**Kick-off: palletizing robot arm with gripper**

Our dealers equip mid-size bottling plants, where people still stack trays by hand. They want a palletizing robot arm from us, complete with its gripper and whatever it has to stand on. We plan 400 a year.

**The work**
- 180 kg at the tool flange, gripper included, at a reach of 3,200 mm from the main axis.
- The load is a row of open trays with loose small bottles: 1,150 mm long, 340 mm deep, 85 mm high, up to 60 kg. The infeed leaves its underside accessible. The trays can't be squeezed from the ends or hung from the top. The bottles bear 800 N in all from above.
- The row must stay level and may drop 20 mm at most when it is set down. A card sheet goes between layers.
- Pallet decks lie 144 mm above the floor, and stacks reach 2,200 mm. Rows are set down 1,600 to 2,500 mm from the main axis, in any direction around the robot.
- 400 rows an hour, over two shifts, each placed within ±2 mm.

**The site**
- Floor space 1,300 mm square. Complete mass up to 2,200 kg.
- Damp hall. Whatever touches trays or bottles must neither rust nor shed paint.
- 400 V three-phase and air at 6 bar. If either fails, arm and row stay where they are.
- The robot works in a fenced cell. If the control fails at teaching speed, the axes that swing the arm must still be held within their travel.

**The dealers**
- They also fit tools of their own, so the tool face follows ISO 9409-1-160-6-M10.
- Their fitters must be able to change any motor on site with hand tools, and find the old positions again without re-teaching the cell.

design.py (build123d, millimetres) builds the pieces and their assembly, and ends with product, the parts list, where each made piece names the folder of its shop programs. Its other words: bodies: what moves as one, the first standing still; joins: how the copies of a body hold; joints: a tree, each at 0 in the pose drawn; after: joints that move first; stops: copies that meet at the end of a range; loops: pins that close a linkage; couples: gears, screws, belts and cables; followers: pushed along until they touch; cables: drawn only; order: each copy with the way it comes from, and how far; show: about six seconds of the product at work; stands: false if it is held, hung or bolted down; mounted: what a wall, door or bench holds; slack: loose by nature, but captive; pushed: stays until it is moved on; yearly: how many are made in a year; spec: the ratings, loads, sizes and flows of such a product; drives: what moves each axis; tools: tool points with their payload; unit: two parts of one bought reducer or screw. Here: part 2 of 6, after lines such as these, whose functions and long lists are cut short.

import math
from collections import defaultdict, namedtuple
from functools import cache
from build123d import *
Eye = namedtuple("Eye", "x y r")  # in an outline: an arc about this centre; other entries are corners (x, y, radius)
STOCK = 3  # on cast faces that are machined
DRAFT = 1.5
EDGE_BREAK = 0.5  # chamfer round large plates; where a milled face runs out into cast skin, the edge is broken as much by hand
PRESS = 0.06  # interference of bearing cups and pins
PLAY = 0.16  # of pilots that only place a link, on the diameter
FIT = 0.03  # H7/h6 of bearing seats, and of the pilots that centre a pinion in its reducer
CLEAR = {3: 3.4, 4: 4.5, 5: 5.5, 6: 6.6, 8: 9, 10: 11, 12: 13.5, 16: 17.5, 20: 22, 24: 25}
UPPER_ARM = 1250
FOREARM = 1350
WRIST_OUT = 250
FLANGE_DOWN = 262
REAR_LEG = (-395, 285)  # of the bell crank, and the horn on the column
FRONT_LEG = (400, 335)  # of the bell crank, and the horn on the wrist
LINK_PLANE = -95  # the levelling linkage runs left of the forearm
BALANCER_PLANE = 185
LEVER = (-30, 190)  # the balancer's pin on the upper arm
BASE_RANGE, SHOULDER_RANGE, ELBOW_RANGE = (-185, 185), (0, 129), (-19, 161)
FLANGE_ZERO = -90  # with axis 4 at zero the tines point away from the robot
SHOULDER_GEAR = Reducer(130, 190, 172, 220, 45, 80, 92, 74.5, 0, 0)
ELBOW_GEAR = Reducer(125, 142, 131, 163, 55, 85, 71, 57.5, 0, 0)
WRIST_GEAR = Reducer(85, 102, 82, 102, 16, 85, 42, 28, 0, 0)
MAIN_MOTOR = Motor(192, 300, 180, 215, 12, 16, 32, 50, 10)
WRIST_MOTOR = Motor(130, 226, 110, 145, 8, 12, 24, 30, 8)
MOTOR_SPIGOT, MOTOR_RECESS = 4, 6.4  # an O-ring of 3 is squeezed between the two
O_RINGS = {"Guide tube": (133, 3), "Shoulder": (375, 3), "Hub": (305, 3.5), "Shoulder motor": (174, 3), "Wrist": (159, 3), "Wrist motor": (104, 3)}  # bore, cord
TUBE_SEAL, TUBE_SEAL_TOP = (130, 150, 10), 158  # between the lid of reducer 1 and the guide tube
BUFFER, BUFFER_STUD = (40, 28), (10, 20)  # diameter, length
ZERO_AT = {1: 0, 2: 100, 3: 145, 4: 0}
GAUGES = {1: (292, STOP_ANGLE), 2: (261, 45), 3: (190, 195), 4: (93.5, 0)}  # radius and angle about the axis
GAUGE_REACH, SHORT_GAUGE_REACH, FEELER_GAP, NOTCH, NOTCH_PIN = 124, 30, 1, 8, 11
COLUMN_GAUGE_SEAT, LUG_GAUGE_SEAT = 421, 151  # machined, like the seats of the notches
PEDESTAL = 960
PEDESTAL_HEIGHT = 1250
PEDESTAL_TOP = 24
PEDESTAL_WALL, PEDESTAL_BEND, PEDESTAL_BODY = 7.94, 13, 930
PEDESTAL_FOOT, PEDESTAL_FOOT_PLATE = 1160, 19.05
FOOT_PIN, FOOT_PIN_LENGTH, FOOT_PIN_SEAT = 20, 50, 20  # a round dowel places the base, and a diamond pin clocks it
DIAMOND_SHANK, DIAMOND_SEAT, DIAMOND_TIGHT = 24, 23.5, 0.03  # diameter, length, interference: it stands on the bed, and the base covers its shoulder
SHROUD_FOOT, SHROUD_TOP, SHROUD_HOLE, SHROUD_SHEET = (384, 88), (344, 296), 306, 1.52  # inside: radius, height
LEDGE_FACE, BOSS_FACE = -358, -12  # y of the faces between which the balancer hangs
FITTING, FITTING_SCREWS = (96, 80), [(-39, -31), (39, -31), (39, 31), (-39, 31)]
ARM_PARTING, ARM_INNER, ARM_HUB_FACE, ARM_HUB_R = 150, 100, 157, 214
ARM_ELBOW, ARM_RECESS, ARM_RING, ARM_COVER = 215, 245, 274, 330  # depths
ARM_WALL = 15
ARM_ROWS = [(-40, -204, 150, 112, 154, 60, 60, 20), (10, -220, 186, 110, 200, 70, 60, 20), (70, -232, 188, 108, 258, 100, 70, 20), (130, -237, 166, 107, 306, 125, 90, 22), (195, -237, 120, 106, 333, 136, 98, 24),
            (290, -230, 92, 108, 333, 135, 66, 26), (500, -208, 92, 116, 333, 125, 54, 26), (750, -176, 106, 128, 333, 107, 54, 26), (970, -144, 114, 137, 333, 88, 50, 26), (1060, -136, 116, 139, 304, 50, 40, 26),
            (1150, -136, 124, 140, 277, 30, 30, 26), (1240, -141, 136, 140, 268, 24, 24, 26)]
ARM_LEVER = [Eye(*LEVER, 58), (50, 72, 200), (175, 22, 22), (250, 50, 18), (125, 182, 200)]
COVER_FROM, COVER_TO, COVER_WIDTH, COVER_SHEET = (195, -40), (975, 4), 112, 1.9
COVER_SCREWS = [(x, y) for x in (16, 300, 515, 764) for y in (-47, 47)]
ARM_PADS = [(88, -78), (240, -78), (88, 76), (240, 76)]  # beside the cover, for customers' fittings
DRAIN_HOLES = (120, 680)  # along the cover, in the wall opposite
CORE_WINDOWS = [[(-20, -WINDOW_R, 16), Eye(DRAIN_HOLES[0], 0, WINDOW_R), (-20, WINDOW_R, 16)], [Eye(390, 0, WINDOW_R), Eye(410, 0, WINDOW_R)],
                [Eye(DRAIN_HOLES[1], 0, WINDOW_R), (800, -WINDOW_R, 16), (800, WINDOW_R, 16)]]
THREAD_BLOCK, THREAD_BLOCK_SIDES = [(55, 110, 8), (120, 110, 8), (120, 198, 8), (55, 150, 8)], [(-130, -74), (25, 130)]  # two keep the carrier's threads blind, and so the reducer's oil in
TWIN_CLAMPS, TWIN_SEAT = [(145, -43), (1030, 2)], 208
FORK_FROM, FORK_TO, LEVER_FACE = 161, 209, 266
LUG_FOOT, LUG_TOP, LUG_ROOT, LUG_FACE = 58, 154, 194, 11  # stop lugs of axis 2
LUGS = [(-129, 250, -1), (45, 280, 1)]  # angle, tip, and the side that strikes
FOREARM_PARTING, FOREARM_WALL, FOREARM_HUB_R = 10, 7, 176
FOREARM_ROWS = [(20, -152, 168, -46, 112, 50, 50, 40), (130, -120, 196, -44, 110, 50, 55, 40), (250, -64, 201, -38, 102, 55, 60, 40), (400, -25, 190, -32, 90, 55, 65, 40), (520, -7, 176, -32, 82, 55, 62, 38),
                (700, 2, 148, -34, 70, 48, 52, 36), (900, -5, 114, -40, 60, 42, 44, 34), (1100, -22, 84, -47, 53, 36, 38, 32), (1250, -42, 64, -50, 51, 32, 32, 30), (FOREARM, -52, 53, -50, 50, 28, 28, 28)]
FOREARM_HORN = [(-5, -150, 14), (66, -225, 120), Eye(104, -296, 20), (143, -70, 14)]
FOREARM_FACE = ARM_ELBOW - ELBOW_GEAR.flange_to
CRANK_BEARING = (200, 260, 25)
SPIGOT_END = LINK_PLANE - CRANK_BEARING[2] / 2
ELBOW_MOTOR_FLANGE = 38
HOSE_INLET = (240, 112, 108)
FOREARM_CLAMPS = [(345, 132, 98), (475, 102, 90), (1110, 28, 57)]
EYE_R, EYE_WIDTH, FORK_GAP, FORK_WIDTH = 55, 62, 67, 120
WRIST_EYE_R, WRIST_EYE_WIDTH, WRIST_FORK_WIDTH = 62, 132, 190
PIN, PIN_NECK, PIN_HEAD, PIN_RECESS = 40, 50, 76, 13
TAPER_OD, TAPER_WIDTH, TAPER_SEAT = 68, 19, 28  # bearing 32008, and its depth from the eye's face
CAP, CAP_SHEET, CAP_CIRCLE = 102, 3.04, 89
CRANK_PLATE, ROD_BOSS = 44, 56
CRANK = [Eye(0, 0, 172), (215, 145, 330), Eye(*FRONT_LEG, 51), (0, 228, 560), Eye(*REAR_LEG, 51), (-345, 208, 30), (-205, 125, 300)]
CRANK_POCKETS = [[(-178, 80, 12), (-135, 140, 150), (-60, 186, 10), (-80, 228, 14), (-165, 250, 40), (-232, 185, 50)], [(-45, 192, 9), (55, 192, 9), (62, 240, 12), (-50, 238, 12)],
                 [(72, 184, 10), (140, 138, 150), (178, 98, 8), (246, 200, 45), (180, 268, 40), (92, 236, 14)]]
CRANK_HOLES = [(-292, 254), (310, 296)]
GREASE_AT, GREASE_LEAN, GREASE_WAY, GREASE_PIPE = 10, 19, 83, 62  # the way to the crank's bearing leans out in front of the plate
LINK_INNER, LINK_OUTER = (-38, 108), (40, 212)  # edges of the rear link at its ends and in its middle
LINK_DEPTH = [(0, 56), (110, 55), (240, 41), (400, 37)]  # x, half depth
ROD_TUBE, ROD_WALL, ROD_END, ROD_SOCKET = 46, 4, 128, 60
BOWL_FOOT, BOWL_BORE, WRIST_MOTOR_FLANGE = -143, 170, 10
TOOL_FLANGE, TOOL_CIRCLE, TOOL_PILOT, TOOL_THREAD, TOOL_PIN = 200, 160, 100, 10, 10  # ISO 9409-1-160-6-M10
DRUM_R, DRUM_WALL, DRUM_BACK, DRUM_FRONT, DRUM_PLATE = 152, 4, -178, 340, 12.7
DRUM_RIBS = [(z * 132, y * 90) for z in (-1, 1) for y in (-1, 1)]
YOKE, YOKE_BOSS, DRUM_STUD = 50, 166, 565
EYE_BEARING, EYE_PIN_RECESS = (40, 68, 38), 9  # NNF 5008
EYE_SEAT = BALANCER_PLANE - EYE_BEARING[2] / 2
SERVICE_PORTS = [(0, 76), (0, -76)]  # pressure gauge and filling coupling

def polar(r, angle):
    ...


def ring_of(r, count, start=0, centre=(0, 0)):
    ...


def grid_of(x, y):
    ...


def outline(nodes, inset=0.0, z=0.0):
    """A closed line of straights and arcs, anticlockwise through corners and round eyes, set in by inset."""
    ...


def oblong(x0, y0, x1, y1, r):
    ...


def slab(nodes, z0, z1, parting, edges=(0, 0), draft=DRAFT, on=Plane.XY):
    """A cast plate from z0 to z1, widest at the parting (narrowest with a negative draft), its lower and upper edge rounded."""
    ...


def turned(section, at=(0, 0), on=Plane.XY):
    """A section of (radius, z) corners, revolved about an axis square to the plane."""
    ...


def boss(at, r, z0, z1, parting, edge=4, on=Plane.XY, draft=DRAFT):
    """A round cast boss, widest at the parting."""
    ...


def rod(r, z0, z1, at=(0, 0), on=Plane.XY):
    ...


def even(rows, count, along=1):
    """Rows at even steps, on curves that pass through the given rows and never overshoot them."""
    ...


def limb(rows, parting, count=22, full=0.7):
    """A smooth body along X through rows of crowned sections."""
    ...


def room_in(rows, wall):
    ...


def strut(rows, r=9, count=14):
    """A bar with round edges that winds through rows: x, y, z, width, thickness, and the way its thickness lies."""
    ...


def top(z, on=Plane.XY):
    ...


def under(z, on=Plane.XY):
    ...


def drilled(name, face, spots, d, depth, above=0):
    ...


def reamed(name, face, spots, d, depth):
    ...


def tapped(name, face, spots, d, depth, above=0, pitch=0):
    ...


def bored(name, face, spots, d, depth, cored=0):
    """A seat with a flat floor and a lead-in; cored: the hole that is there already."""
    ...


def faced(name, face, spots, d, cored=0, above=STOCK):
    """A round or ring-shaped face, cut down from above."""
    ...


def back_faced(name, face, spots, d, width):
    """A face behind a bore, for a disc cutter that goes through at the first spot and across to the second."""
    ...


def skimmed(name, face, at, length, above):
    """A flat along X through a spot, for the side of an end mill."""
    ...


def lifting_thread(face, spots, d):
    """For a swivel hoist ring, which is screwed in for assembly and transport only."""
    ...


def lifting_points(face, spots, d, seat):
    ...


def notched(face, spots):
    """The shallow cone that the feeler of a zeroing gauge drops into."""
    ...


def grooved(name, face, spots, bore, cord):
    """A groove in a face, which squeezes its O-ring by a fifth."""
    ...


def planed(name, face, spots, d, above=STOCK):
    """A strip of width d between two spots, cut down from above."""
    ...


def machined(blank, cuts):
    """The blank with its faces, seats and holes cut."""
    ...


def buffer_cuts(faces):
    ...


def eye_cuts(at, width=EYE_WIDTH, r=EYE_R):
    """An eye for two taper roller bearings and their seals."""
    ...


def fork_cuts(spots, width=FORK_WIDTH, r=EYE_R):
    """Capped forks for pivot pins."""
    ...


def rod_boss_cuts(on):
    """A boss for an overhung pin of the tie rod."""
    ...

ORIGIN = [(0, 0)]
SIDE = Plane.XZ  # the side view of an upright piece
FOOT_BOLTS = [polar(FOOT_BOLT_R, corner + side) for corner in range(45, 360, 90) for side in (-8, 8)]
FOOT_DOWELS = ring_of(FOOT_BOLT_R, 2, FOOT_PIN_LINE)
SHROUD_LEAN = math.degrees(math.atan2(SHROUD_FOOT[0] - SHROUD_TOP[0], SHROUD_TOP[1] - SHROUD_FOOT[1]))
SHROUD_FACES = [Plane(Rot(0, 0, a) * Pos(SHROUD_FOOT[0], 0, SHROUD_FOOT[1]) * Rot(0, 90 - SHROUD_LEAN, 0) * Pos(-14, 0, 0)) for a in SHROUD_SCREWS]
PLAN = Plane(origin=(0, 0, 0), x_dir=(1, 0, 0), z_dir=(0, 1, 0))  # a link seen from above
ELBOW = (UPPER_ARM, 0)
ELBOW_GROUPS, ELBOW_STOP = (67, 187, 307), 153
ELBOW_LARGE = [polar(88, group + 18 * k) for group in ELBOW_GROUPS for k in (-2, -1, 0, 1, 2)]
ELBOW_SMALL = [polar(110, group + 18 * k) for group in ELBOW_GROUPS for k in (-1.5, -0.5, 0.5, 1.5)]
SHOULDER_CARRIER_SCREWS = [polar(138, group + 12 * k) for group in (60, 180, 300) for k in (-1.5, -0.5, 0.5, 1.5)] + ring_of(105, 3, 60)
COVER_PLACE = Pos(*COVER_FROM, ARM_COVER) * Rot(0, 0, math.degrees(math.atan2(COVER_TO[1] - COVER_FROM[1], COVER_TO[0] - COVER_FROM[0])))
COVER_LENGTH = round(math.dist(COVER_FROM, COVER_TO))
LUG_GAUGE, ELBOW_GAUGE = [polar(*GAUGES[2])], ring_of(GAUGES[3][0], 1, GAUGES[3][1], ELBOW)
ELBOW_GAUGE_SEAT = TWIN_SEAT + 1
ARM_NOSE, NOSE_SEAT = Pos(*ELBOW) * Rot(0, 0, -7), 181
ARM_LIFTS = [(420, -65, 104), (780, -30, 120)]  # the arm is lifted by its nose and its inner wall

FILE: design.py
ARM_CUTS = [
    faced("shoulder face", under(ARM_INNER - 3), ORIGIN, 370),
    bored("shoulder pilot", under(ARM_INNER - 3), ORIGIN, 2 * SHOULDER_GEAR.bore - 20 + PLAY, 3),
    grooved("O-ring groove", under(ARM_INNER), ORIGIN, *O_RINGS["Hub"]),
    tapped("carrier screws", under(ARM_INNER), SHOULDER_CARRIER_SCREWS, 16, 32),
    faced("elbow face", under(ARM_ELBOW - 3), [ELBOW], 280),
    bored("elbow pilot", under(ARM_ELBOW - 3), [ELBOW], 2 * ELBOW_GEAR.bore - 20 + PLAY, 3),
    planed("cover seat", top(0, Plane(COVER_PLACE)), [(-20, 0), (COVER_LENGTH + 20, 0)], COVER_WIDTH + 4, above=4),
    tapped("cover screws", top(0, Plane(COVER_PLACE)), COVER_SCREWS, 6, 24),
    faced("elbow screw seat", top(ARM_RECESS), [ELBOW], 244, cored=100),
    drilled("large elbow screws", top(ARM_RECESS), [(UPPER_ARM + x, y) for x, y in ELBOW_LARGE], CLEAR[16], 38),
    drilled("small elbow screws", top(ARM_RECESS), [(UPPER_ARM + x, y) for x, y in ELBOW_SMALL], CLEAR[12], 38),
    *[planed("clamp seat", top(TWIN_SEAT), [(x, y - 46), (x, y + 46)], 44) for x, y in TWIN_CLAMPS],
    tapped("clamp screws", top(TWIN_SEAT), [p for at in TWIN_CLAMPS for p in ring_of(50, 2, 90, at)], 8, 24),
    bored("pin head recess", top(LEVER_FACE), [LEVER], 64, EYE_PIN_RECESS),
    bored("pin bore", top(LEVER_FACE - EYE_PIN_RECESS), [LEVER], PIN + 0.05, 123),
    bored("neck bore and bearing seat", top(LEVER_FACE - EYE_PIN_RECESS), [LEVER], PIN_NECK + 0.05, LEVER_FACE - EYE_PIN_RECESS - EYE_SEAT, cored=PIN),
    tapped("pin screw", under(ARM_INNER + 1), [LEVER], 10, 38),
    drilled("feeler hole", under(LUG_FOOT), LUG_GAUGE, 9, 72),
    *[planed("lug face", under(ARM_INNER, Plane(Rot(0, 0, angle))), [(r, side * (LUG_FACE + 13)) for r in (LUG_ROOT + 2, tip)], 26, above=ARM_INNER - LUG_FOOT) for angle, tip, side in LUGS],
    faced("lug gauge seat", top(LUG_GAUGE_SEAT), LUG_GAUGE, 26),
    tapped("gauge thread", top(LUG_GAUGE_SEAT), LUG_GAUGE, 8, 26),
    faced("gauge seat", top(ELBOW_GAUGE_SEAT), ELBOW_GAUGE, 26, above=10),
    tapped("short gauge thread", top(ELBOW_GAUGE_SEAT), ELBOW_GAUGE, 8, 26),
    skimmed("hoist ring seat", top(219, Plane(ARM_NOSE * Rot(0, 0, -90))), (0, NOSE_SEAT), 30, 40),
    lifting_thread(top(NOSE_SEAT, Plane(ARM_NOSE * Plane.YZ.location)), [(0, 238)], 12),
    *[cut for x, y, z in ARM_LIFTS for cut in lifting_points(under(z), [(x, y)], 12, 40)],
]


@cache
def upper_arm_outside():
    with BuildPart() as arm:
        add(limb(ARM_ROWS, ARM_PARTING, 34))
        add(turned([(0, 120), (224, 120), (220, 186, 8), (172, 186, 12), (147, 218), (0, 218)], ELBOW), mode=Mode.SUBTRACT)  # room for the elbow's reducer
        add(turned([(0, ARM_ELBOW - 6), (134, ARM_ELBOW - 6), (136, ARM_ELBOW + 1), (152, ARM_ELBOW + 1, 4), (150, ARM_RING, 12), (0, ARM_RING)], ELBOW))
        add(turned([(0, ARM_INNER - 6), (178, ARM_INNER - 6), (180, ARM_INNER + 3), (ARM_HUB_R - 2, ARM_INNER + 3, 5), (ARM_HUB_R, ARM_PARTING - 1), (ARM_HUB_R - 0.5, ARM_HUB_FACE, 6), (0, ARM_HUB_FACE)]))
        add(slab([Eye(*LEVER, 54), (-130, 95, 12), (60, 95, 12)], ARM_INNER + 1, FORK_FROM, ARM_PARTING - 0.5, (5, 3)))  # inner ear of the lever
        add(slab([(135, -40, 6), (184, -12, 10), (184, 12, 10), (135, 40, 6)], 220, 258, 220, (0, 4), on=Plane(ARM_NOSE)))
        add([boss((x, y), 18, z - STOCK, z + 18, z + 18, 2) for x, y, z in ARM_LIFTS])
        add(slab(oblong(170, -18, 206, 18, 5), 146, 192, 192, on=Plane(Pos(*ELBOW) * Rot(0, 0, ELBOW_STOP)), draft=0.5))  # stop of axis 3
        for angle, tip, side in LUGS:
            lug, face = Plane(Rot(0, 0, angle)), LUG_FACE + STOCK
            add(slab([(185, -46, 8), (tip, -14, 13), (tip, 14, 13), (185, 46, 8)], ARM_INNER + 5, LUG_TOP, ARM_PARTING, (0, 3), on=lug))
            finger = [(LUG_ROOT - 1, -36, 6), (tip - 1, -11, 7), (tip - 1, face, 3), (LUG_ROOT - 1, face, 3)]
            add(slab([(x, side * y, r) for x, y, r in finger][::side], LUG_FOOT, ARM_INNER + 10, ARM_INNER + 10, on=lug))
    return arm.part


@cache
def upper_arm_casting():
    lower, upper = TWIN_CLAMPS
    with BuildPart() as arm:
        add(upper_arm_outside())
        add(limb(room_in(ARM_ROWS[2:8] + [(1008, *ARM_ROWS[8][1:4], 322, *ARM_ROWS[8][5:])], ARM_WALL), ARM_PARTING + 25, 26), mode=Mode.SUBTRACT)
        mouth = [(-120, -176, 20), (70, -168, 160), (186, -112, 40), (186, 26, 30), (60, 100, 200), (-120, 130, 20)]
        add(slab(mouth, FORK_FROM + 1, 350, FORK_FROM + 1, (10, 0), -DRAFT), mode=Mode.SUBTRACT)
        add(slab([Eye(*LEVER, 62), (-160, 200, 20), (-160, 100, 20), (0, 100, 20)], FORK_FROM + 0.5, 280, FORK_FROM + 0.5, draft=0), mode=Mode.SUBTRACT)
        add(slab([(-100, 0, 10), (196, 0, 10), (128, 100, 160), (66, 205, 10), (-100, 205, 10)], LEVER_FACE - 8, 350, LEVER_FACE - 8, draft=-DRAFT), mode=Mode.SUBTRACT)  # the flank sweeps down to the lever
        add(slab(ARM_LEVER, FORK_TO, LEVER_FACE, FORK_TO, (4, 14)))
        add(boss(LEVER, PIN_NECK / 2 - 0.5, FORK_FROM - 6, EYE_SEAT + STOCK, FORK_FROM - 6, 2))  # seat of the rod eye's bearing
        add(slab([(-110, -20, 30), (-10, -150, 30), (110, -60, 30), (-20, 60, 30)], ARM_HUB_FACE - 2, ARM_HUB_FACE + 3, ARM_HUB_FACE - 2, draft=78))  # facets of the hub
        ramp = [(46, 158), (70, 146), (128, 188, 20), (lower[0] + 24, 188, 6), (lower[0] + 24, TWIN_SEAT + STOCK, 3), (116, TWIN_SEAT + STOCK, 16)]
        add(slab(ramp, -116, 220, -116, draft=0, on=SIDE))  # ramp up to the lower clamp
        add([slab(THREAD_BLOCK, *sides, 0, (5, 5), draft=0, on=SIDE) for sides in THREAD_BLOCK_SIDES])
        keyhole = [(978, upper[1] - 72, 30), (1118, upper[1] - 76, 130), Eye(*ELBOW, 125), (1118, upper[1] + 74, 130), (978, upper[1] + 72, 30)]
        add(slab(keyhole, ARM_RECESS + STOCK, 345, ARM_RECESS + STOCK, (3, 0), -DRAFT), mode=Mode.SUBTRACT)
        add(boss(ELBOW, 62, ARM_RECESS - 6, 260, 260, 4), mode=Mode.SUBTRACT)
        add(slab([(990, TWIN_SEAT + STOCK), (1072, TWIN_SEAT + STOCK, 40), (1150, 268), (990, 268)], -upper[1] - 69, 69 - upper[1], -upper[1] - 69, draft=0, on=SIDE), mode=Mode.SUBTRACT)  # ramp down to the upper clamp
        for window in CORE_WINDOWS:
            add(slab(window, -45, 20, -45, draft=-DRAFT, on=Plane(COVER_PLACE)), mode=Mode.SUBTRACT)
        for x in DRAIN_HOLES:
            add(boss((x, 0), 20, -240, -160, -240, on=Plane(COVER_PLACE)), mode=Mode.SUBTRACT)
        for spot in ARM_PADS:
            add(turned([(0, -24), (18, -24, 6), (16.5, 6, 2), (8, 6), (7, 4), (0, 4)], spot, Plane(COVER_PLACE)))
    return arm.part


def make_upper_arm():
    return machined(upper_arm_casting(), ARM_CUTS)



WRIST_PIVOT = (FOREARM, 0)
ELBOW_CASE_SCREWS = ring_of(152, 16, 11.25)
SPIGOT_SCREWS = ring_of(78, 8, 22.5)
FOREARM_OUTLETS, OUTLET_FACES = [(280, 20), (1170, 20)], (-38, -49.5)  # for the leads of motors 3 and 4
OUTLET_RIM, OUTLET_WALL = 44, 22  # radius and thickness of the rim round each outlet
ELBOW_POSTS = [(ELBOW_STOP + ELBOW_RANGE[1] + 1, 1), (ELBOW_STOP + ELBOW_RANGE[0] - 1, -1)]  # angle, and the side that the post stands on
ELBOW_POST = [(163, 45.5, 7), (211, 45.5, 7), (167, 132, 12), (132, 104, 7)]  # from the buffer's radius
ELBOW_BUFFERS = [Plane(Rot(0, 0, a) * Pos(187, 0, 156) * Rot(way * 90, 0, 0) * Pos(0, 0, -20 - BUFFER[1])) for a, way in ELBOW_POSTS]
ELBOW_NOTCH, ELBOW_LAND = [polar(GAUGES[3][0], GAUGES[3][1] + ZERO_AT[3])], ELBOW_GAUGE_SEAT - SHORT_GAUGE_REACH - FEELER_GAP
CLAMP_TURNS = (-14, -14, -4)
FOREARM_EARTH = (226, -24, 106)
FOREARM_LIFT, POST_SEAT = Rot(0, 0, ELBOW_POSTS[1][0] - 27), 205  # the back of the upper post
FOREARM_CUTS = [
    *eye_cuts(WRIST_PIVOT, WRIST_EYE_WIDTH, WRIST_EYE_R),
    faced("reducer seat", top(FOREARM_FACE), ORIGIN, 330, cored=270),
    bored("reducer pilot", top(FOREARM_FACE), ORIGIN, 2 * ELBOW_GEAR.case + FIT, 44, cored=276),
    tapped("case screws", top(FOREARM_FACE), ELBOW_CASE_SCREWS, 12, 28),
    faced("fitting seat", top(HOSE_INLET[2]), [HOSE_INLET[:2]], 132, above=5),
    tapped("fitting screws", top(HOSE_INLET[2]), [(HOSE_INLET[0] + x, HOSE_INLET[1] + y) for x, y in FITTING_SCREWS], 6, 14),
    *[faced("clamp seat", top(z), [(x, y)], 104) for x, y, z in FOREARM_CLAMPS],
    *[tapped("clamp screws", top(z), ring_of(39, 2, 90 + turn, (x, y)), 6, 14) for (x, y, z), turn in zip(FOREARM_CLAMPS, CLAMP_TURNS)],
    faced("spigot end", under(SPIGOT_END + 0.1), ORIGIN, 215, cored=100),
    faced("bearing spigot", under(SPIGOT_END + CRANK_BEARING[2]), ORIGIN, 242, cored=CRANK_BEARING[0] - FIT, above=CRANK_BEARING[2]),
    bored("flange pilot", under(SPIGOT_END + 0.1), ORIGIN, 124, 6, cored=114),
    tapped("flange screws", under(SPIGOT_END + 0.1), SPIGOT_SCREWS, 10, 24),
    *buffer_cuts(ELBOW_BUFFERS),
    faced("zeroing land", top(ELBOW_LAND), ELBOW_NOTCH, 110),
    notched(top(ELBOW_LAND), ELBOW_NOTCH),
    faced("earth seat", top(FOREARM_EARTH[2]), [FOREARM_EARTH[:2]], 26),
    tapped("earth screw", top(FOREARM_EARTH[2]), [FOREARM_EARTH[:2]], 8, 16),
    skimmed("hoist ring seat", under(45, Plane(FOREARM_LIFT * Rot(0, 0, -90))), (0, POST_SEAT), 28, 50),
    lifting_thread(top(POST_SEAT, Plane(FOREARM_LIFT * Plane.YZ.location)), [(0, 30)], 12),
]


@cache
def forearm_outside():
    with BuildPart() as forearm:
        add(limb(FOREARM_ROWS, FOREARM_PARTING))
        add(turned([(0, SPIGOT_END - STOCK + 0.1), (102.5, SPIGOT_END - STOCK + 0.1), (103.5, -85.5), (108, -85.5), (110, -56, 6), (FOREARM_HUB_R - 2, -56, 18), (FOREARM_HUB_R, FOREARM_PARTING + 1),
                    (FOREARM_HUB_R - 4, FOREARM_FACE - 2, 6), (164, FOREARM_FACE - 2), (163, FOREARM_FACE + STOCK), (0, FOREARM_FACE + STOCK)]))
        add(slab(FOREARM_HORN, -12, 30, FOREARM_PARTING - 1, (10, 10)))
        add(boss(WRIST_PIVOT, WRIST_EYE_R, -WRIST_EYE_WIDTH / 2 - STOCK, WRIST_EYE_WIDTH / 2 + STOCK, FOREARM_PARTING + 1, 8))
        add(boss(WRIST_PIVOT, 29.5, -80, 80, FOREARM_PARTING, draft=-1), mode=Mode.SUBTRACT)
        x, y, z = HOSE_INLET
        add(slab(oblong(x - 52, y - 44, x + 52, y + 44, 12), 70, z + STOCK, 70))
        for (x, y, z), turn in zip(FOREARM_CLAMPS, CLAMP_TURNS):
            add(slab([Eye(*p, 15) for p in ring_of(34, 2, 90 + turn, (x, y))], FOREARM_PARTING + 4, z + STOCK, FOREARM_PARTING + 4, draft=1))
        add(boss(FOREARM_EARTH[:2], 11, 80, FOREARM_EARTH[2] + STOCK, 80, 1))
        for angle, side in ELBOW_POSTS:
            add(slab([(x, side * y, r) for x, y, r in ELBOW_POST][::side], -4, ELBOW_LAND + STOCK, FOREARM_PARTING, (3, 3), draft=1, on=Plane(Rot(0, 0, angle))))
    return forearm.part


@cache
def forearm_room():
    """The hollow of hub and beam, with the openings that it is cored through."""
    with BuildPart() as room:
        add(limb(room_in([(110, -112, 130, *FOREARM_ROWS[1][3:]), *FOREARM_ROWS[2:-1], (FOREARM - 70, *FOREARM_ROWS[-2][1:])], FOREARM_WALL + 1), FOREARM_PARTING))
        add([rod(FOREARM_HUB_R - 8, 86, 140), *[boss((x, y), 58, z - 22, 140, 140) for x, y, z in (HOSE_INLET, *FOREARM_CLAMPS)]], mode=Mode.SUBTRACT)
        add([turned([(0, z - 2), (OUTLET_RIM + 50, z - 2), (OUTLET_RIM, z + OUTLET_WALL, 12), (0, z + OUTLET_WALL)], spot) for spot, z in zip(FOREARM_OUTLETS, OUTLET_FACES)], mode=Mode.SUBTRACT)
        add(turned([(0, -125), (57, -125), (58, -78, 4), (46, -78), (46, -70), (90, -70, 8), (96, -44, 8), (162, -44, 12), (161, 88, 12), (138, 88), (139, 145), (0, 145)]))
        add(rod(22, 40, 125, HOSE_INLET[:2]))
        add([rod(20, -62, 0, spot) for spot in FOREARM_OUTLETS])
    return room.part


def make_forearm():
    with BuildPart() as casting:
        add(forearm_outside())
        add(forearm_room(), mode=Mode.SUBTRACT)
    return machined(casting.part, FOREARM_CUTS)


# Levelling linkage

CRANK_RING_SCREWS = ring_of(146, 16, 11.25)
GREASE_FACE = Plane(Pos(GREASE_AT, CRANK_BEARING[1] / 2, -4) * Rot(GREASE_LEAN - 90, 0, 0))
CRANK_CUTS = [
    *eye_cuts(REAR_LEG),
    *rod_boss_cuts(Plane.XY),
    drilled("transport holes", top(CRANK_PLATE / 2), CRANK_HOLES, 16, CRANK_PLATE + 1),
    faced("ring seat", under(-CRANK_BEARING[2] / 2 + 0.1), ORIGIN, 316, cored=230, above=10),
    bored("crank bearing seat", under(-CRANK_BEARING[2] / 2 + 0.1), ORIGIN, CRANK_BEARING[1] + FIT, CRANK_BEARING[2] - 0.1, cored=238),
    tapped("ring screws", under(-CRANK_BEARING[2] / 2 + 0.1), CRANK_RING_SCREWS, 8, 21),
    drilled("grease way", top(GREASE_WAY, GREASE_FACE), ORIGIN, 9, GREASE_WAY + 3, above=3),
    tapped("nipple thread", top(GREASE_WAY, GREASE_FACE), ORIGIN, 10, 12, above=3, pitch=1),
]


def barrel(at, width, on=Plane.XY):
    return boss(at, EYE_R + 1, -width / 2 - STOCK, width / 2 + STOCK, 0, 5, on)


def grease_boss():
    """Round the grease way, with its end square to it."""
    with BuildPart() as pad:
        add(slab(oblong(GREASE_AT - 12, 168, GREASE_AT + 12, 225, 4), 2, 35, 2, (0, 2)))
        add(rod(40, GREASE_WAY, GREASE_WAY + 40, on=GREASE_FACE), mode=Mode.SUBTRACT)
    return pad.part

@cache
def crank_casting():
    with BuildPart() as crank:
        add(slab(CRANK, -CRANK_PLATE / 2, CRANK_PLATE / 2, 0, (5, 5)))
        add(barrel(FRONT_LEG, ROD_BOSS))
        add(boss(REAR_LEG, EYE_R - 1, -EYE_WIDTH / 2 - STOCK, EYE_WIDTH / 2 + STOCK, 0))
        add([boss(at, r, -45, 45, 0, draft=-DRAFT) for at, r in (((0, 0), 120), (REAR_LEG, 31), (FRONT_LEG, 21))], mode=Mode.SUBTRACT)
        for pocket in CRANK_POCKETS:
            add([slab(pocket, 6, 40, 40, (5, 0)), slab(pocket, -40, -6, -40, (0, 5))], mode=Mode.SUBTRACT)
        add(grease_boss())
    return crank.part


def make_crank():
    return machined(crank_casting(), CRANK_CUTS)


LINK_CUTS = fork_cuts([(0, 0), ELBOW])


@cache
def rear_link_casting():
    rows = []
    for x, half in even(LINK_DEPTH + [(UPPER_ARM - x, half) for x, half in LINK_DEPTH[::-1]], 41):
        bow = 1 - (2 * x / UPPER_ARM - 1) ** 2
        rows.append((x, *(end + (middle - end) * bow for end, middle in (LINK_INNER, LINK_OUTER)), half))
    with BuildPart() as link:
        add(limb([(x, y0, y1, -half, half, 7, 7, 7) for x, y0, y1, half in rows], 0, 21, full=0.85))
        flute = limb([(x, y0 + 11, y1 - 11, max(2 * half - 67, 7), 2 * half + 10, 14, 14, 14) for x, y0, y1, half in rows[2:-2]], 60, 19, full=0.85)
        add([flute, flute.mirror(Plane.XY)], mode=Mode.SUBTRACT)  # I-section
        add(boss((690, 194), 12, -35, 35, 0))  # pad on the outer flange
        for at, turn in (((0, 0), 20), (ELBOW, 160)):
            add(barrel(at, FORK_WIDTH))
            add(slab([(-80, -FORK_GAP / 2), (150, -FORK_GAP / 2, 30), (150, FORK_GAP / 2, 30), (-80, FORK_GAP / 2)], -90, 90, -90, draft=0, on=Plane(Pos(*at) * Rot(0, 0, turn) * SIDE.location)), mode=Mode.SUBTRACT)
            add(boss(at, 20, -70, 70, 0, draft=-DRAFT), mode=Mode.SUBTRACT)
    return link.part


def make_rear_link():
    return machined(rear_link_casting(), LINK_CUTS)


ROD_END_CUTS = [*eye_cuts((0, 0)), faced("socket face", top(ROD_END, Plane.YZ), ORIGIN, 70), bored("tube socket", top(ROD_END, Plane.YZ), ORIGIN, ROD_TUBE + 0.2, ROD_SOCKET)]


@cache
def rod_end_casting():
    with BuildPart() as end:
        add(turned([(0, 35), (29, 35), (26.5, 85, 300), (29, ROD_END - 8), (29, ROD_END + STOCK), (0, ROD_END + STOCK)], on=Plane.YZ))
        add(slab(oblong(ROD_END + STOCK - 0.1, -40, ROD_END + 30, 40, 5), -40, 40, 0, draft=-DRAFT), mode=Mode.SUBTRACT)
        add(slab([Eye(0, 0, EYE_R - 6), (70, -27, 60), (112, -20, 8), (112, 20, 8), (70, 27, 60)], -15, 15, 0, (6, 6)))
        add(boss((0, 0), EYE_R - 3, -EYE_WIDTH / 2 - STOCK, EYE_WIDTH / 2 + STOCK, 0))
        add(boss((0, 0), 31, -45, 45, 0, draft=-DRAFT), mode=Mode.SUBTRACT)
    return end.part


def make_rod_end():
    return machined(rod_end_casting(), ROD_END_CUTS)


# Wrist frame

AXIS_4_SPOT = [(WRIST_OUT, 0)]
WRIST_CASE_SCREWS = ring_of(93.5, 8, 22.5)
HORN_PLANE = Plane.XY.offset(LINK_PLANE)
WRIST_BRACE = [(15, -26, 84, 56, 27, 0), (55, -35, 84, 66, 27, 0), (100, -48, 82, 78, 33, -0.05), (150, -68, 86, 72, 42, -0.25), (205, -66, 115, 36, 22, -0.35)]  # x, y, z, width, thickness, lean
WRIST_CLAMP, AIR_COUPLING = (305, -48, 136), (364, -92, 165)
WRIST_GAUGE, WRIST_FILLER, TOOL_RIM = ring_of(GAUGES[4][0], 1, GAUGES[4][1], AXIS_4_SPOT[0]), 12, 3  # the oil filler lies so far above the bowl's foot
TOOL_THICK = FLANGE_DOWN + BOWL_FOOT - WRIST_MOTOR_FLANGE - WRIST_GEAR.length
WRIST_GAUGE_SEAT, FEELER_HOLE = TOOL_THICK + TOOL_RIM - FLANGE_DOWN + FEELER_GAP + GAUGE_REACH, polar(GAUGES[4][0], GAUGES[4][1] - 90)
WRIST_CUTS = [
    *fork_cuts(ORIGIN, WRIST_FORK_WIDTH, WRIST_EYE_R),
    *rod_boss_cuts(HORN_PLANE),
    faced("clamp seat", top(WRIST_CLAMP[2]), [WRIST_CLAMP[:2]], 104),
    tapped("clamp screws", top(WRIST_CLAMP[2]), ring_of(39, 2, 90, WRIST_CLAMP), 6, 14),
    faced("drive seat", under(BOWL_FOOT, PLAN), AXIS_4_SPOT, 235, cored=150),
    bored("drive pilot", under(BOWL_FOOT, PLAN), AXIS_4_SPOT, BOWL_BORE, 40, cored=162),
    tapped("drive screws", under(BOWL_FOOT, PLAN), [(WRIST_OUT + x, y) for x, y in WRIST_CASE_SCREWS], 8, 24),
    back_faced("gauge seat", under(WRIST_GAUGE_SEAT, PLAN), AXIS_4_SPOT + ring_of(GAUGES[4][0] - 20, 1, GAUGES[4][1], AXIS_4_SPOT[0]), 63, 20),
    tapped("gauge thread", top(WRIST_GAUGE_SEAT, PLAN), WRIST_GAUGE, 8, 37),
    drilled("way to the oil filler", under(WRIST_OUT - 116, Plane.YZ), [(BOWL_FOOT + WRIST_FILLER, 0)], 16, 33),
    tapped("accessory thread", top(112, Plane(PLAN.location * Pos(WRIST_OUT, 0) * Rot(0, 0, -45) * Plane.YZ.location)), [(0, BOWL_FOOT + WRIST_FILLER)], 10, 14),
]


@cache
def wrist_casting():
    ear = WRIST_FORK_WIDTH / 2 - 12
    with BuildPart() as frame:
        add(slab([(15, 10, 12), (185, -72, 30), (325, -72, 12), (368, 120, 200), (385, 230, 120), Eye(*FRONT_LEG, 48), (200, 272, 420), (-8, 52, 12)], -22, 22, 0, (8, 8), on=HORN_PLANE))  # horn
        add(slab([(62, 10, 20), (322, -30, 20), (352, 308, 34), (205, 236, 380), (52, 76, 30)], 0, 40, 40, (7, 0), 4, HORN_PLANE), mode=Mode.SUBTRACT)
        add(slab([(100, 24, 20), (250, -10, 20), (332, 272, 36), (215, 206, 200), (92, 76, 20)], -40, 40, -8, draft=-4, on=HORN_PLANE), mode=Mode.SUBTRACT)
        add(turned([(82, BOWL_FOOT - STOCK), (110, BOWL_FOOT - STOCK), (112, -122, 20), (138, -80, 30), (138, -44, 6), (116, -44, 6), (110, -84, 20), (83, -112, 8)], AXIS_4_SPOT[0], PLAN))  # bowl
        add(boss((BOWL_FOOT + WRIST_FILLER + 2, 0), 15, WRIST_OUT - 116, WRIST_OUT - 100, WRIST_OUT - 100, 2, Plane.YZ))  # round the oil filler
        add(boss(WRIST_GAUGE[0], 13.5, WRIST_GAUGE_SEAT + STOCK, -70, -70, 1, PLAN), mode=Mode.SUBTRACT)  # well of the zeroing gauge
        add(strut([(20, 32, ear, 46, 25, 0, 0, 1), (130, 36, 95, 44, 26, -0.2, 0, 1), (240, 40, 116, 46, 26, 0, 0, 1), (320, 50, 102, 58, 26, 0.5, 0, 0.85), (378, 76, 52, 56, 28, 0.85, -0.1, 0.5),
                   (400, 116, -8, 48, 30, 1, 0, 0.2), (392, 170, -58, 44, 30, 1, 0.2, 0), (382, 235, -86, 44, 32, 1, 0, 0), (396, 305, -94, 48, 36, 1, -0.2, 0)], 11, 20))  # rail round the motor, up to the horn
        add(strut([(312, -80, 107, 96, 20, 0.5, 0, 0.86), (312, -32, 107, 70, 24, 0.5, 0, 0.86), (314, 6, 105, 72, 23, 0.5, 0, 0.86), (316, 46, 101, 108, 19, 0.5, 0, 0.86)], 8))  # pillar
        for side in (-1, 1):  # a brace from each ear thickens into the bowl, and carries the load's sideways swing
            add(strut([(x, y, side * z, width, thick, side * lean, 0, 1) for x, y, z, width, thick, lean in WRIST_BRACE]))
        add(strut([(30, 4, ear, 70, 20, 0, 0, 1), (122, 4, 91, 70, 19, 0, 0, 1)], count=3))  # web behind the ear
        for side in (-1, 1):
            add(boss((0, 0), WRIST_EYE_R + 1, *sorted((side * (WRIST_EYE_WIDTH / 2 + 2.5), side * (WRIST_FORK_WIDTH / 2 + STOCK))), 0, 5))
        add(boss((0, 0), WRIST_EYE_R + 6, -130, -WRIST_FORK_WIDTH / 2 - STOCK + 1, -130), mode=Mode.SUBTRACT)
        add(slab([Eye(*p, 15) for p in ring_of(36, 2, 90, WRIST_CLAMP)], 104, WRIST_CLAMP[2] + STOCK, 104))
        add(barrel(FRONT_LEG, ROD_BOSS, HORN_PLANE))
        add([rod(21, -110, 110), rod(21, -40, 40, FRONT_LEG, HORN_PLANE)], mode=Mode.SUBTRACT)
    return frame.part


def make_wrist_frame():
    return machined(wrist_casting(), WRIST_CUTS)


# Pedestal

# No machine takes the welded box, so the top is machined loose, and then levelled on a bed of epoxy on the box's deck
PEDESTAL_PLATE, PEDESTAL_BED, DECK_HOLE, TOP_SCREWS = 25.4, 2, 660, ring_of(355, 4, 20)
PEDESTAL_SHELL = PEDESTAL_HEIGHT - PEDESTAL_TOP - PEDESTAL_BED - PEDESTAL_PLATE - PEDESTAL_FOOT_PLATE
PEDESTAL_CUTS = [
    faced("robot seat", top(PEDESTAL_TOP), ORIGIN, 1370, cored=740, above=PEDESTAL_PLATE - PEDESTAL_TOP),
    drilled("foot bolts", top(PEDESTAL_TOP), FOOT_BOLTS, CLEAR[24], PEDESTAL_TOP + 1),
    reamed("dowel hole", top(PEDESTAL_TOP), FOOT_DOWELS[:1], FOOT_PIN, PEDESTAL_TOP + 2),
    reamed("diamond pin hole", top(PEDESTAL_TOP), FOOT_DOWELS[1:], DIAMOND_SHANK - DIAMOND_TIGHT, PEDESTAL_TOP + 2),
    drilled("top screws", top(PEDESTAL_PLATE), TOP_SCREWS, CLEAR[12], PEDESTAL_PLATE + 1),
]
DECK_CUTS = [tapped("foot bolts", top(PEDESTAL_PLATE), FOOT_BOLTS, 24, PEDESTAL_PLATE + 6), tapped("top screws", top(PEDESTAL_PLATE), TOP_SCREWS, 12, PEDESTAL_PLATE + 4)]


def plate(nodes, thickness, holes=(), windows=()):
    """A flat blank: its outline, round holes as (spots, diameter), and other cut-outs."""
    with BuildPart() as blank:
        with BuildSketch():
            if isinstance(nodes, list):
                add(Face(outline(nodes)))
            else:
                Circle(nodes / 2)
            for spots, d in holes:
                with Locations(*spots):
                    Circle(d / 2, mode=Mode.SUBTRACT)
            for window in windows:
                add(Face(outline(window)), mode=Mode.SUBTRACT)
        extrude(amount=thickness)
    return blank.part


def centred(x, y, r):
    return oblong(-x / 2, -y / 2, x / 2, y / 2, r)


def with_broken_edges(piece, *levels):
    """A plate with a chamfer round its outline at these heights."""
    with BuildPart() as broken:
        add(piece)
        faces = [face for face in broken.faces().filter_by(Plane.XY) if round(face.center().Z, 2) in levels]
        chamfer([edge for face in faces for edge in face.outer_wire().edges()], EDGE_BREAK)
    return broken.part


def pedestal_top_blank():
    return plate(centred(PEDESTAL, PEDESTAL, 6), PEDESTAL_PLATE, [(ORIGIN, 300)])


def make_pedestal_top():
    return with_broken_edges(machined(pedestal_top_blank(), PEDESTAL_CUTS), 0, PEDESTAL_TOP)


def pedestal_layer(thickness, *holes):
    """Flush with the shell."""
    return plate(centred(PEDESTAL_BODY, PEDESTAL_BODY, PEDESTAL_BEND + PEDESTAL_WALL), thickness, [(ORIGIN, DECK_HOLE), *holes])


def make_pedestal_deck():
    return machined(pedestal_layer(PEDESTAL_PLATE), DECK_CUTS)


def make_pedestal_bed():
    return pedestal_layer(PEDESTAL_BED, (FOOT_BOLTS, 30), (TOP_SCREWS, 18))


def pedestal_foot_blank():
    anchors = grid_of(525, 300) + grid_of(300, 525)
    return plate(centred(PEDESTAL_FOOT, PEDESTAL_FOOT, 30), PEDESTAL_FOOT_PLATE, [(anchors, 26)], [centred(780, 780, 60)])


def make_pedestal_foot():
    return with_broken_edges(pedestal_foot_blank(), 0, PEDESTAL_FOOT_PLATE)


def make_pedestal_shell():
    out, inside, bend = PEDESTAL_BODY / 2, PEDESTAL_BODY / 2 - PEDESTAL_WALL, PEDESTAL_BEND + PEDESTAL_WALL
    with BuildPart() as shell:
        extrude(Face(outline([(0, -out), (out, -out, bend), (out, out, bend), (0, out), (0, inside), (inside, inside, PEDESTAL_BEND), (inside, -inside, PEDESTAL_BEND), (0, -inside)])), PEDESTAL_SHELL, (0, 0, 1))
    return shell.part


# Covers and fittings of base and arms

SHROUD_SWEEP = 179.9
SHROUD_EDGE = polar(SHROUD_SHEET, SHROUD_LEAN)
SHROUD_CUTS = [drilled("screw hole", top(SHROUD_SHEET, face), ORIGIN, CLEAR[6], 4) for face in SHROUD_FACES]


def make_shroud():
    """One of two halves, which come off sideways."""
    (r0, z0), (r1, z1), (dr, dz) = SHROUD_FOOT, SHROUD_TOP, SHROUD_EDGE
    with BuildPart() as half:
        revolve(Rot(0, 0, -SHROUD_SWEEP / 2) * (SIDE * Face(outline([(r0, z0), (r0 + dr, z0 + dz), (r1 + dr, z1 + dz), (r1, z1)]))), Axis.Z, SHROUD_SWEEP)
    return machined(half.part, SHROUD_CUTS)


def sector(inner, outer, angle):
    """A part of a ring, about +X."""
    with BuildSketch() as band:
        with BuildLine():
            arcs = [CenterArc((0, 0), r, -angle / 2, angle) for r in (inner, outer)]
            for end in (0, 1):
                Line(arcs[0] @ end, arcs[1] @ end)
        make_face()
    return band.face()


def make_shroud_rim():
    with BuildPart() as rim:
        extrude(sector(SHROUD_HOLE, SHROUD_TOP[0] + SHROUD_SHEET, SHROUD_SWEEP), SHROUD_SHEET, (0, 0, 1))
    return rim.part


PANEL_SHEET, POWER_SOCKET, PANEL_SOCKETS, EARTH_STUD = 6.35, (-65, 0), [(24, 0), (59, 0), (94, 0)], (126, 0)
PANEL_CUTS = [
    tapped("socket screws", top(PANEL_SHEET), [(POWER_SOCKET[0] + x, y) for x, y in grid_of(65, 16)], 4, 9),
    tapped("socket threads", top(PANEL_SHEET), PANEL_SOCKETS, 16, 10, pitch=1.5),
    tapped("earth stud", top(PANEL_SHEET), [EARTH_STUD], 8, 10),
]


def connector_plate_blank():
    return plate(centred(336, 76, 6), PANEL_SHEET, [(grid_of(156, 26), CLEAR[6])], [oblong(POWER_SOCKET[0] - 54, -17, POWER_SOCKET[0] + 54, 17, 3)])  # cut-out of a size 24B housing


def make_connector_plate():
    return with_broken_edges(machined(connector_plate_blank(), PANEL_CUTS), PANEL_SHEET)


GUIDE_TUBE = [(63, -3), (73.5, -3), (74, -2.5), (74, 0), (68.85, 0), (68.85, 10), (66.6, 10), (66.6, 14.15), (68.85, 14.15), (68.85, 40), (67, 44), (67, 142),
              (TUBE_SEAL[0] / 2, 146), (TUBE_SEAL[0] / 2, 159), (64, 162), (62, 162), (60, 160), (60, 0)]  # its collar lies between base and reducer


def make_guide_tube():
    return machined(turned(GUIDE_TUBE), [])


def make_cable_cover():
    return plate(oblong(0, -COVER_WIDTH / 2, COVER_LENGTH, COVER_WIDTH / 2, 4), COVER_SHEET, [(COVER_SCREWS, CLEAR[6])])


def make_pivot_cap():
    return plate(CAP, CAP_SHEET, [(ring_of(CAP_CIRCLE / 2, 4), CLEAR[5])])


BEARING_RING = 12.7
BEARING_RING_CUTS = [drilled("ring screws", top(BEARING_RING), CRANK_RING_SCREWS, CLEAR[8], BEARING_RING + 1)]


def bearing_ring_blank():
    return plate(314, BEARING_RING, [(ORIGIN, 242)])


def make_bearing_ring():
    return with_broken_edges(machined(bearing_ring_blank(), BEARING_RING_CUTS), 0, BEARING_RING)


# Turned pieces: sections as (radius, z), anticlockwise

SLEEVE, NUT_HEIGHT, PIN_THREAD = 25, 9, 13
PIVOT_SLEEVE = [(20.5, 0), (24, 0), (24.97, 2), (24.97, SLEEVE - 2), (24, SLEEVE), (20.5, SLEEVE), (20.03, SLEEVE - 0.5), (20.03, 0.5)]
PIN_SEATS = (PIN - 0.02, PIN_NECK + PRESS)  # ground: g6 for the bearings, and the neck
PIN_KINDS = {"link": (EYE_WIDTH, FORK_WIDTH / 2), "rod": (EYE_WIDTH, FORK_GAP / 2 + ROD_BOSS), "wrist": (WRIST_EYE_WIDTH, WRIST_FORK_WIDTH / 2)}  # eye's width, head's face


def bearing_back(kind):
    return PIN_KINDS[kind][0] / 2 - TAPER_SEAT + TAPER_WIDTH


def pin_section(kind):
    """From the M40 x 1.5 thread over relief, bearing seat and seal track to the head; z = 0 is the middle of the eye."""
    head, back = PIN_KINDS[kind][1], bearing_back(kind)
    r, seat, neck = (d / 2 for d in (PIN, *PIN_SEATS))
    tip = -back - SLEEVE - NUT_HEIGHT - 2
    return [(0, tip), (r - 1.2, tip), (r, tip + 1.2), (r, tip + PIN_THREAD), (r - 1.2, tip + PIN_THREAD), (r - 1.2, tip + PIN_THREAD + 5), (seat, tip + PIN_THREAD + 5), (seat, back), (neck - 1, back), (neck, back + 2),
            (neck, head - PIN_RECESS), (PIN_HEAD / 2 - 0.5, head - PIN_RECESS), (PIN_HEAD / 2, head - PIN_RECESS + 0.5), (PIN_HEAD / 2, head - 2), (PIN_HEAD / 2 - 0.5, head - 1.5), (28, head - 1.5), (27, head - 0.5), (0, head - 0.5)]


def pin_cuts(kind):
    return [tapped("puller thread", top(PIN_KINDS[kind][1] - 0.5), ORIGIN, 10, 16)]


def make_link_pin():
    return machined(turned(pin_section("link")), pin_cuts("link"))


def make_rod_pin():
    return machined(turned(pin_section("rod")), pin_cuts("rod"))


def make_wrist_pin():
    return machined(turned(pin_section("wrist")), pin_cuts("wrist"))


def make_pivot_sleeve():
    return machined(turned(PIVOT_SLEEVE), [])


ELBOW_FLANGE = [(41, -5), (61, -5), (62 - FIT / 2, -4), (62 - FIT / 2, 0), (112, 0), (112, 2), (118, 2), (118, 15), (127, 15), (128, 16), (128, ELBOW_MOTOR_FLANGE - 1), (127, ELBOW_MOTOR_FLANGE), (91, ELBOW_MOTOR_FLANGE),
                (90 + FIT / 2, ELBOW_MOTOR_FLANGE - 1), (90 + FIT / 2, ELBOW_MOTOR_FLANGE - 8), (40, ELBOW_MOTOR_FLANGE - 8), (40, -4)]
ELBOW_FLANGE_CUTS = [
    faced("screw seats", top(18), SPIGOT_SCREWS, 18, above=ELBOW_MOTOR_FLANGE - 26),
    drilled("flange screws", top(18), SPIGOT_SCREWS, CLEAR[10], 19),
    tapped("motor screws", top(ELBOW_MOTOR_FLANGE), ring_of(MAIN_MOTOR.bolt_circle / 2, 4, 45), 12, 22),
]


def make_elbow_motor_flange():
    return machined(turned(ELBOW_FLANGE), ELBOW_FLANGE_CUTS)


WRIST_MOTOR_SEAT, WRIST_SPIGOT = WRIST_MOTOR.shaft_length + 5, WRIST_GEAR.bore - FIT / 2
WRIST_FLANGE = [(41, -10), (81, -10), (WRIST_SPIGOT, -8), (WRIST_SPIGOT, -6.5), (79.6, -6.5), (79.6, -2.35), (WRIST_SPIGOT, -2.35), (WRIST_SPIGOT, 0), (100, 0), (101, 1), (101, WRIST_MOTOR_FLANGE - 1), (100, WRIST_MOTOR_FLANGE), (84.93, WRIST_MOTOR_FLANGE),
                (84.93, WRIST_MOTOR_SEAT - 1), (84, WRIST_MOTOR_SEAT), (56, WRIST_MOTOR_SEAT), (55 + FIT / 2, WRIST_MOTOR_SEAT - 1), (55 + FIT / 2, WRIST_MOTOR_SEAT - MOTOR_RECESS), (40, WRIST_MOTOR_SEAT - MOTOR_RECESS),
                (40, -9)]
WRIST_FLANGE_CUTS = [
    drilled("case screws", top(WRIST_MOTOR_FLANGE), WRIST_CASE_SCREWS, CLEAR[8], WRIST_MOTOR_FLANGE + 1),
    drilled("feeler hole", top(WRIST_MOTOR_FLANGE), [FEELER_HOLE], CLEAR[8], WRIST_MOTOR_FLANGE + 1),
    faced("filler seat", under(-84, SIDE), [(0, WRIST_MOTOR_FLANGE + WRIST_FILLER)], 16, above=1),
    tapped("oil filler", under(-84, SIDE), [(0, WRIST_MOTOR_FLANGE + WRIST_FILLER)], 10, 12, pitch=1),
    drilled("oil way", under(-84, SIDE), [(0, WRIST_MOTOR_FLANGE + WRIST_FILLER)], 6, 46),
    tapped("motor screws", top(WRIST_MOTOR_SEAT), ring_of(WRIST_MOTOR.bolt_circle / 2, 4, 45), 8, 20),
]


def make_wrist_motor_flange():
    return machined(turned(WRIST_FLANGE), WRIST_FLANGE_CUTS)


TOOL_CARRIER_SCREWS, TOOL_SCREW_SEAT = ring_of(62, 12, 15), 13  # between pilot and tool screws; their friction carries the drive's peak torque
TOOL_SCREWS, TOOL_DOWEL = ring_of(TOOL_CIRCLE / 2, 6, 30), [polar(TOOL_CIRCLE / 2, 0)]
TOOL_SECTION = [(17, 8), (TOOL_PILOT / 2, 8), (TOOL_PILOT / 2, 1), (TOOL_PILOT / 2 + 1, 0), (TOOL_FLANGE / 2 - 1, 0), (TOOL_FLANGE / 2, 1), (TOOL_FLANGE / 2, TOOL_THICK + 2), (TOOL_FLANGE / 2 - 1, TOOL_THICK + TOOL_RIM),
                (72.5, TOOL_THICK + TOOL_RIM), (72.04, TOOL_THICK + 2.5), (72.04, TOOL_THICK), (17, TOOL_THICK)]
TOOL_CUTS = [
    faced("screw seats", under(TOOL_SCREW_SEAT), TOOL_CARRIER_SCREWS, 18, above=TOOL_SCREW_SEAT),
    drilled("carrier screws", under(TOOL_SCREW_SEAT), TOOL_CARRIER_SCREWS, CLEAR[10], TOOL_THICK - TOOL_SCREW_SEAT + 1),
    tapped("tool screws", under(0), TOOL_SCREWS, TOOL_THREAD, 19),
    reamed("dowel hole", under(0), TOOL_DOWEL, TOOL_PIN, 14),
    notched(top(TOOL_THICK + TOOL_RIM), [polar(GAUGES[4][0], GAUGES[4][1] - ZERO_AT[4] - FLANGE_ZERO)]),
]


def make_tool_flange():
    return machined(turned(TOOL_SECTION), TOOL_CUTS)


# Counterbalance: Z along the drum, X along the trunnions

JOURNAL, BUSH_OD, BUSH_LENGTH, ROD_EYE_WIDTH, ROD_EYE_R, ROD_EYE_SHANK, ROD_THREAD = 39.95, 44, 30, 37, 47, 84, 24
TRUNNION_PLAY = 0.6  # end play of the yoke between column and bracket
TRUNNION_SEAT, TRUNNION_COLLAR = 30, -LEDGE_FACE - BALANCER_PLANE - YOKE_BOSS - TRUNNION_PLAY / 2
TRUNNION_PIN = [(0, -38), (14.3, -38), ((TRUNNION_SEAT + PRESS) / 2, -36), ((TRUNNION_SEAT + PRESS) / 2, 0), (24.5, 0), (25, 0.5), (25, TRUNNION_COLLAR - 0.5), (24.5, TRUNNION_COLLAR), (JOURNAL / 2, TRUNNION_COLLAR),
                (JOURNAL / 2, 34), (19, 36), (0, 36)]
EYE_PIN_LENGTH, EYE_PIN_HEAD, EYE_PIN_SEATS = 122, LEVER_FACE - EYE_PIN_RECESS + 1, (PIN - 0.02, PIN_NECK - 0.04)
EYE_PIN_NECK = EYE_PIN_HEAD - EYE_SEAT - EYE_BEARING[2]  # its shoulder clamps the bearing's inner ring, and its head stays clear
EYE_PIN = [(5.5, -EYE_PIN_LENGTH), (19, -EYE_PIN_LENGTH), (EYE_PIN_SEATS[0] / 2, 2 - EYE_PIN_LENGTH), (EYE_PIN_SEATS[0] / 2, -EYE_PIN_NECK), (24.3, -EYE_PIN_NECK), (EYE_PIN_SEATS[1] / 2, 1.5 - EYE_PIN_NECK),
           (EYE_PIN_SEATS[1] / 2, 0), (30.5, 0), (31, 0.5), (31, 8), (30, 9), (12, 9), (11, 8), (11, 1), (5.5, 1)]
CYLINDER_SCREWS, YOKE_HOLES = grid_of(36, 36), 95
YOKE_CUTS = [
    *[faced("drum seat", face, ORIGIN, 370) for face in (top(YOKE / 2), under(-YOKE / 2))],
    bored("cylinder pilot", top(YOKE / 2), ORIGIN, 50, 5),
    drilled("cylinder screws", top(YOKE / 2), CYLINDER_SCREWS, CLEAR[12], YOKE + 0.5),
    drilled("tie rods", top(YOKE / 2), DRUM_RIBS, CLEAR[8], YOKE + 0.5),
    tapped("lifting thread", top(DRUM_R + 8, PLAN), ORIGIN, 10, 12),
    *[cut for face in (top(YOKE_BOSS, Plane.YZ), under(-YOKE_BOSS, Plane.YZ)) for cut in (faced("trunnion face", face, ORIGIN, 100), bored("trunnion seat", face, ORIGIN, TRUNNION_SEAT, 40))],
]


def make_trunnion_pin():
    return machined(turned(TRUNNION_PIN), [])


def make_eye_pin():
    return machined(turned(EYE_PIN), [])


def drum_outline(grow):
    """Round between the four tie-rod ribs."""
    (x, y), rib, r = DRUM_RIBS[-1], 12 + grow, DRUM_R + grow
    return [Eye(0, 0, r), Eye(x, y, rib), Eye(0, 0, r), Eye(-x, y, rib), Eye(0, 0, r), Eye(-x, -y, rib), Eye(0, 0, r), Eye(x, -y, rib)]


@cache
def yoke_casting():
    half = YOKE / 2 + STOCK
    with BuildPart() as yoke:
        add(slab(drum_outline(8), -half, half, 0))
        add(slab(oblong(-YOKE_BOSS - STOCK, -36, YOKE_BOSS + STOCK, 36, 8), -half, half, 0))
        with PolarLocations(0, 2):
            pocket = [(-128, 54, 14), (128, 54, 14), (66, 136, 70), (-66, 136, 70)]
            add([slab(pocket, 7, 40, 7, (5, 0), -DRAFT), slab(pocket, -40, -7, -7, (0, 5), -DRAFT), boss((0, YOKE_HOLES), 22, -20, 20, 0, draft=-DRAFT)], mode=Mode.SUBTRACT)
    return yoke.part


def make_yoke():
    return machined(yoke_casting(), YOKE_CUTS)


def drum_shell(length):
    with BuildPart() as shell:
        with BuildSketch() as section:
            Circle(DRUM_R)
            with Locations(*DRUM_RIBS):
                Circle(11)
            fillet([v for v in section.vertices() if abs(math.hypot(v.X, v.Y) - DRUM_R) < 0.01 and abs(v.Y) > 1], 4)
            Circle(DRUM_R - DRUM_WALL, mode=Mode.SUBTRACT)
            with Locations(*DRUM_RIBS):
                Circle(CLEAR[8] / 2, mode=Mode.SUBTRACT)
        extrude(amount=length)
    return shell.part


def make_front_drum():
    return drum_shell(DRUM_FRONT - YOKE / 2)


def make_rear_drum():
    return drum_shell(-DRUM_BACK - YOKE / 2)


DRUM_PLATE_CUTS, FRONT_PLATE_HOLES = [drilled("tie rods", top(DRUM_PLATE), DRUM_RIBS, CLEAR[8], DRUM_PLATE + 1)], [(ORIGIN, 60.5), (SERVICE_PORTS, 42)]


def drum_plate_blank(*holes):
    return plate(drum_outline(4), DRUM_PLATE, holes)


def make_front_drum_plate():
    return with_broken_edges(machined(drum_plate_blank(*FRONT_PLATE_HOLES), DRUM_PLATE_CUTS), 0, DRUM_PLATE)


def make_rear_drum_plate():
    return with_broken_edges(machined(drum_plate_blank(), DRUM_PLATE_CUTS), 0, DRUM_PLATE)


ROD_EYE_CUTS = [
    *[planed("side", face, [(-60, 0), (0, 0)], 104) for face in (top(ROD_EYE_WIDTH / 2), under(-ROD_EYE_WIDTH / 2))],
    bored("bearing seat", top(ROD_EYE_WIDTH / 2), ORIGIN, EYE_BEARING[1] - FIT, ROD_EYE_WIDTH + 1, cored=60),
    faced("shank end", under(-ROD_EYE_SHANK, Plane.YZ), ORIGIN, 76),
    tapped("rod thread", under(-ROD_EYE_SHANK, Plane.YZ), ORIGIN, 24, ROD_THREAD + 2),
    tapped("set screw", top(26, PLAN), [(12 - ROD_EYE_SHANK, 0)], 8, 17),
    tapped("nipple thread", under(-ROD_EYE_R, PLAN), ORIGIN, 10, 11, pitch=1),  # over the grease groove of the bearing
]


@cache
def rod_eye_casting():
    half = ROD_EYE_WIDTH / 2 + STOCK
    with BuildPart() as eye:
        add(slab([(-ROD_EYE_SHANK - STOCK, -26, 3), (-48, -26, 20), Eye(0, 0, ROD_EYE_R), (-48, 26, 20), (-ROD_EYE_SHANK - STOCK, 26, 3)], -half, half, 0))
        add(boss((0, 0), 31, -half - 8, half + 8, 0, draft=-DRAFT), mode=Mode.SUBTRACT)
    return eye.part


def make_rod_eye():
    return machined(rod_eye_casting(), ROD_EYE_CUTS)


# Gripper: upright, from the tool flange; X along the wall, Y toward the tines' tips

ADAPTOR_HEIGHT, ADAPTOR_FLANGE, HEAD_PLATE = 98, 14, 19.05
PROFILE, TRUSS_RISE, TRUSS_SLOPE, TRUSS_FOOT, TRUSS_HALF = 45, 110, 55, 392, 445
TRUSSES = (-85, 190)
TOP_CHORD = -ADAPTOR_HEIGHT - HEAD_PLATE - PROFILE / 2
BOTTOM_CHORD = TOP_CHORD - PROFILE - TRUSS_RISE
TRUSS_RUN = 1 / math.tan(math.radians(TRUSS_SLOPE))
TRUSS_HEAD = TRUSS_FOOT - TRUSS_RISE * TRUSS_RUN
DIAGONAL = TRUSS_RISE / math.sin(math.radians(TRUSS_SLOPE))
CROSS_BAR, CROSS_BAR_AT, CARRIER_BOLT_AT = TRUSSES[1] - TRUSSES[0] - PROFILE, 350, 316
HEAD_SCREWS, WALL_SCREWS = (-110, 110), (-280, -90, 90, 280)
WALL_LENGTH, WALL_HEIGHT, WALL_PLATE, WALL_BEND, WALL_FLANGE = 1200, 298, 4.76, 6, 46  # it gives 3 at most under the fork's whole pull
GRIPPER_SHEET, SHEET_BEND = 2.66, 3
WALL_FACE, WALL_TOP = TRUSSES[0] - PROFILE / 2, BOTTOM_CHORD - PROFILE / 2
GUIDE_PLATE, GUIDE_AT, CARRIAGE_AT, CARRIAGE_HEIGHT, POST_AT = 12.7, 210, -5, 30, -20
POST, ROD_BLOCK, WALL_STRIP = 15.88, (40, 25, 20), (640, 20, 15)
GUIDE_TOP = BOTTOM_CHORD + PROFILE / 2 + GUIDE_PLATE
TUBE, TUBE_WALL, BEAM, BEAM_TOP, FORK_FACE, FORK_STROKE = 40, 5, 50, -575, -162, 360  # the tines' tips draw 9 behind the wall's load face
RAIL_SEAT = TUBE / 2 - 0.8  # under the arm's axis, milled once arms and bridge are welded into a flat frame
ARM_AXIS = GUIDE_TOP + CARRIAGE_HEIGHT + RAIL_SEAT
FORK_ARM, RAIL_LENGTH, RAIL_AT, RAIL_SCREWS = 570, 460, 52, range(-210, 211, 60)  # the rail lies so far in front of the middle of the arm, clear of the welds
DAMPERS_AT, DAMPER_REACH, DAMPER_LEVELS, STOP_TAB = 169, 45, (-10, 10), (32, 12, 28)  # a shock absorber ends each stroke of the fork

HANGER = ARM_AXIS - TUBE / 2 - BEAM_TOP
TINES, TINE_PITCH, TINE = 19, 64, (6, 16, 410)
LIFTER_SCREWS, LIFTER_REACH = (103, 133), 52
LIFTER_PLATE_SCREWS = [(x, z) for x in (50, 80) for z in (6, 130)]
STROKES = {"Short": 50, "Long": 125}  # all four cups come down to one level, under the tines
WALL_LIFTERS, FORK_LIFTERS, PRESS_LIFTERS = (480, -473), (GUIDE_AT, -548), (420, -480)  # x, foot of the body
SENSOR_AT, VALVES_AT, CARRIER_PLATE = (-20, -535), (-55, 272), 19.05
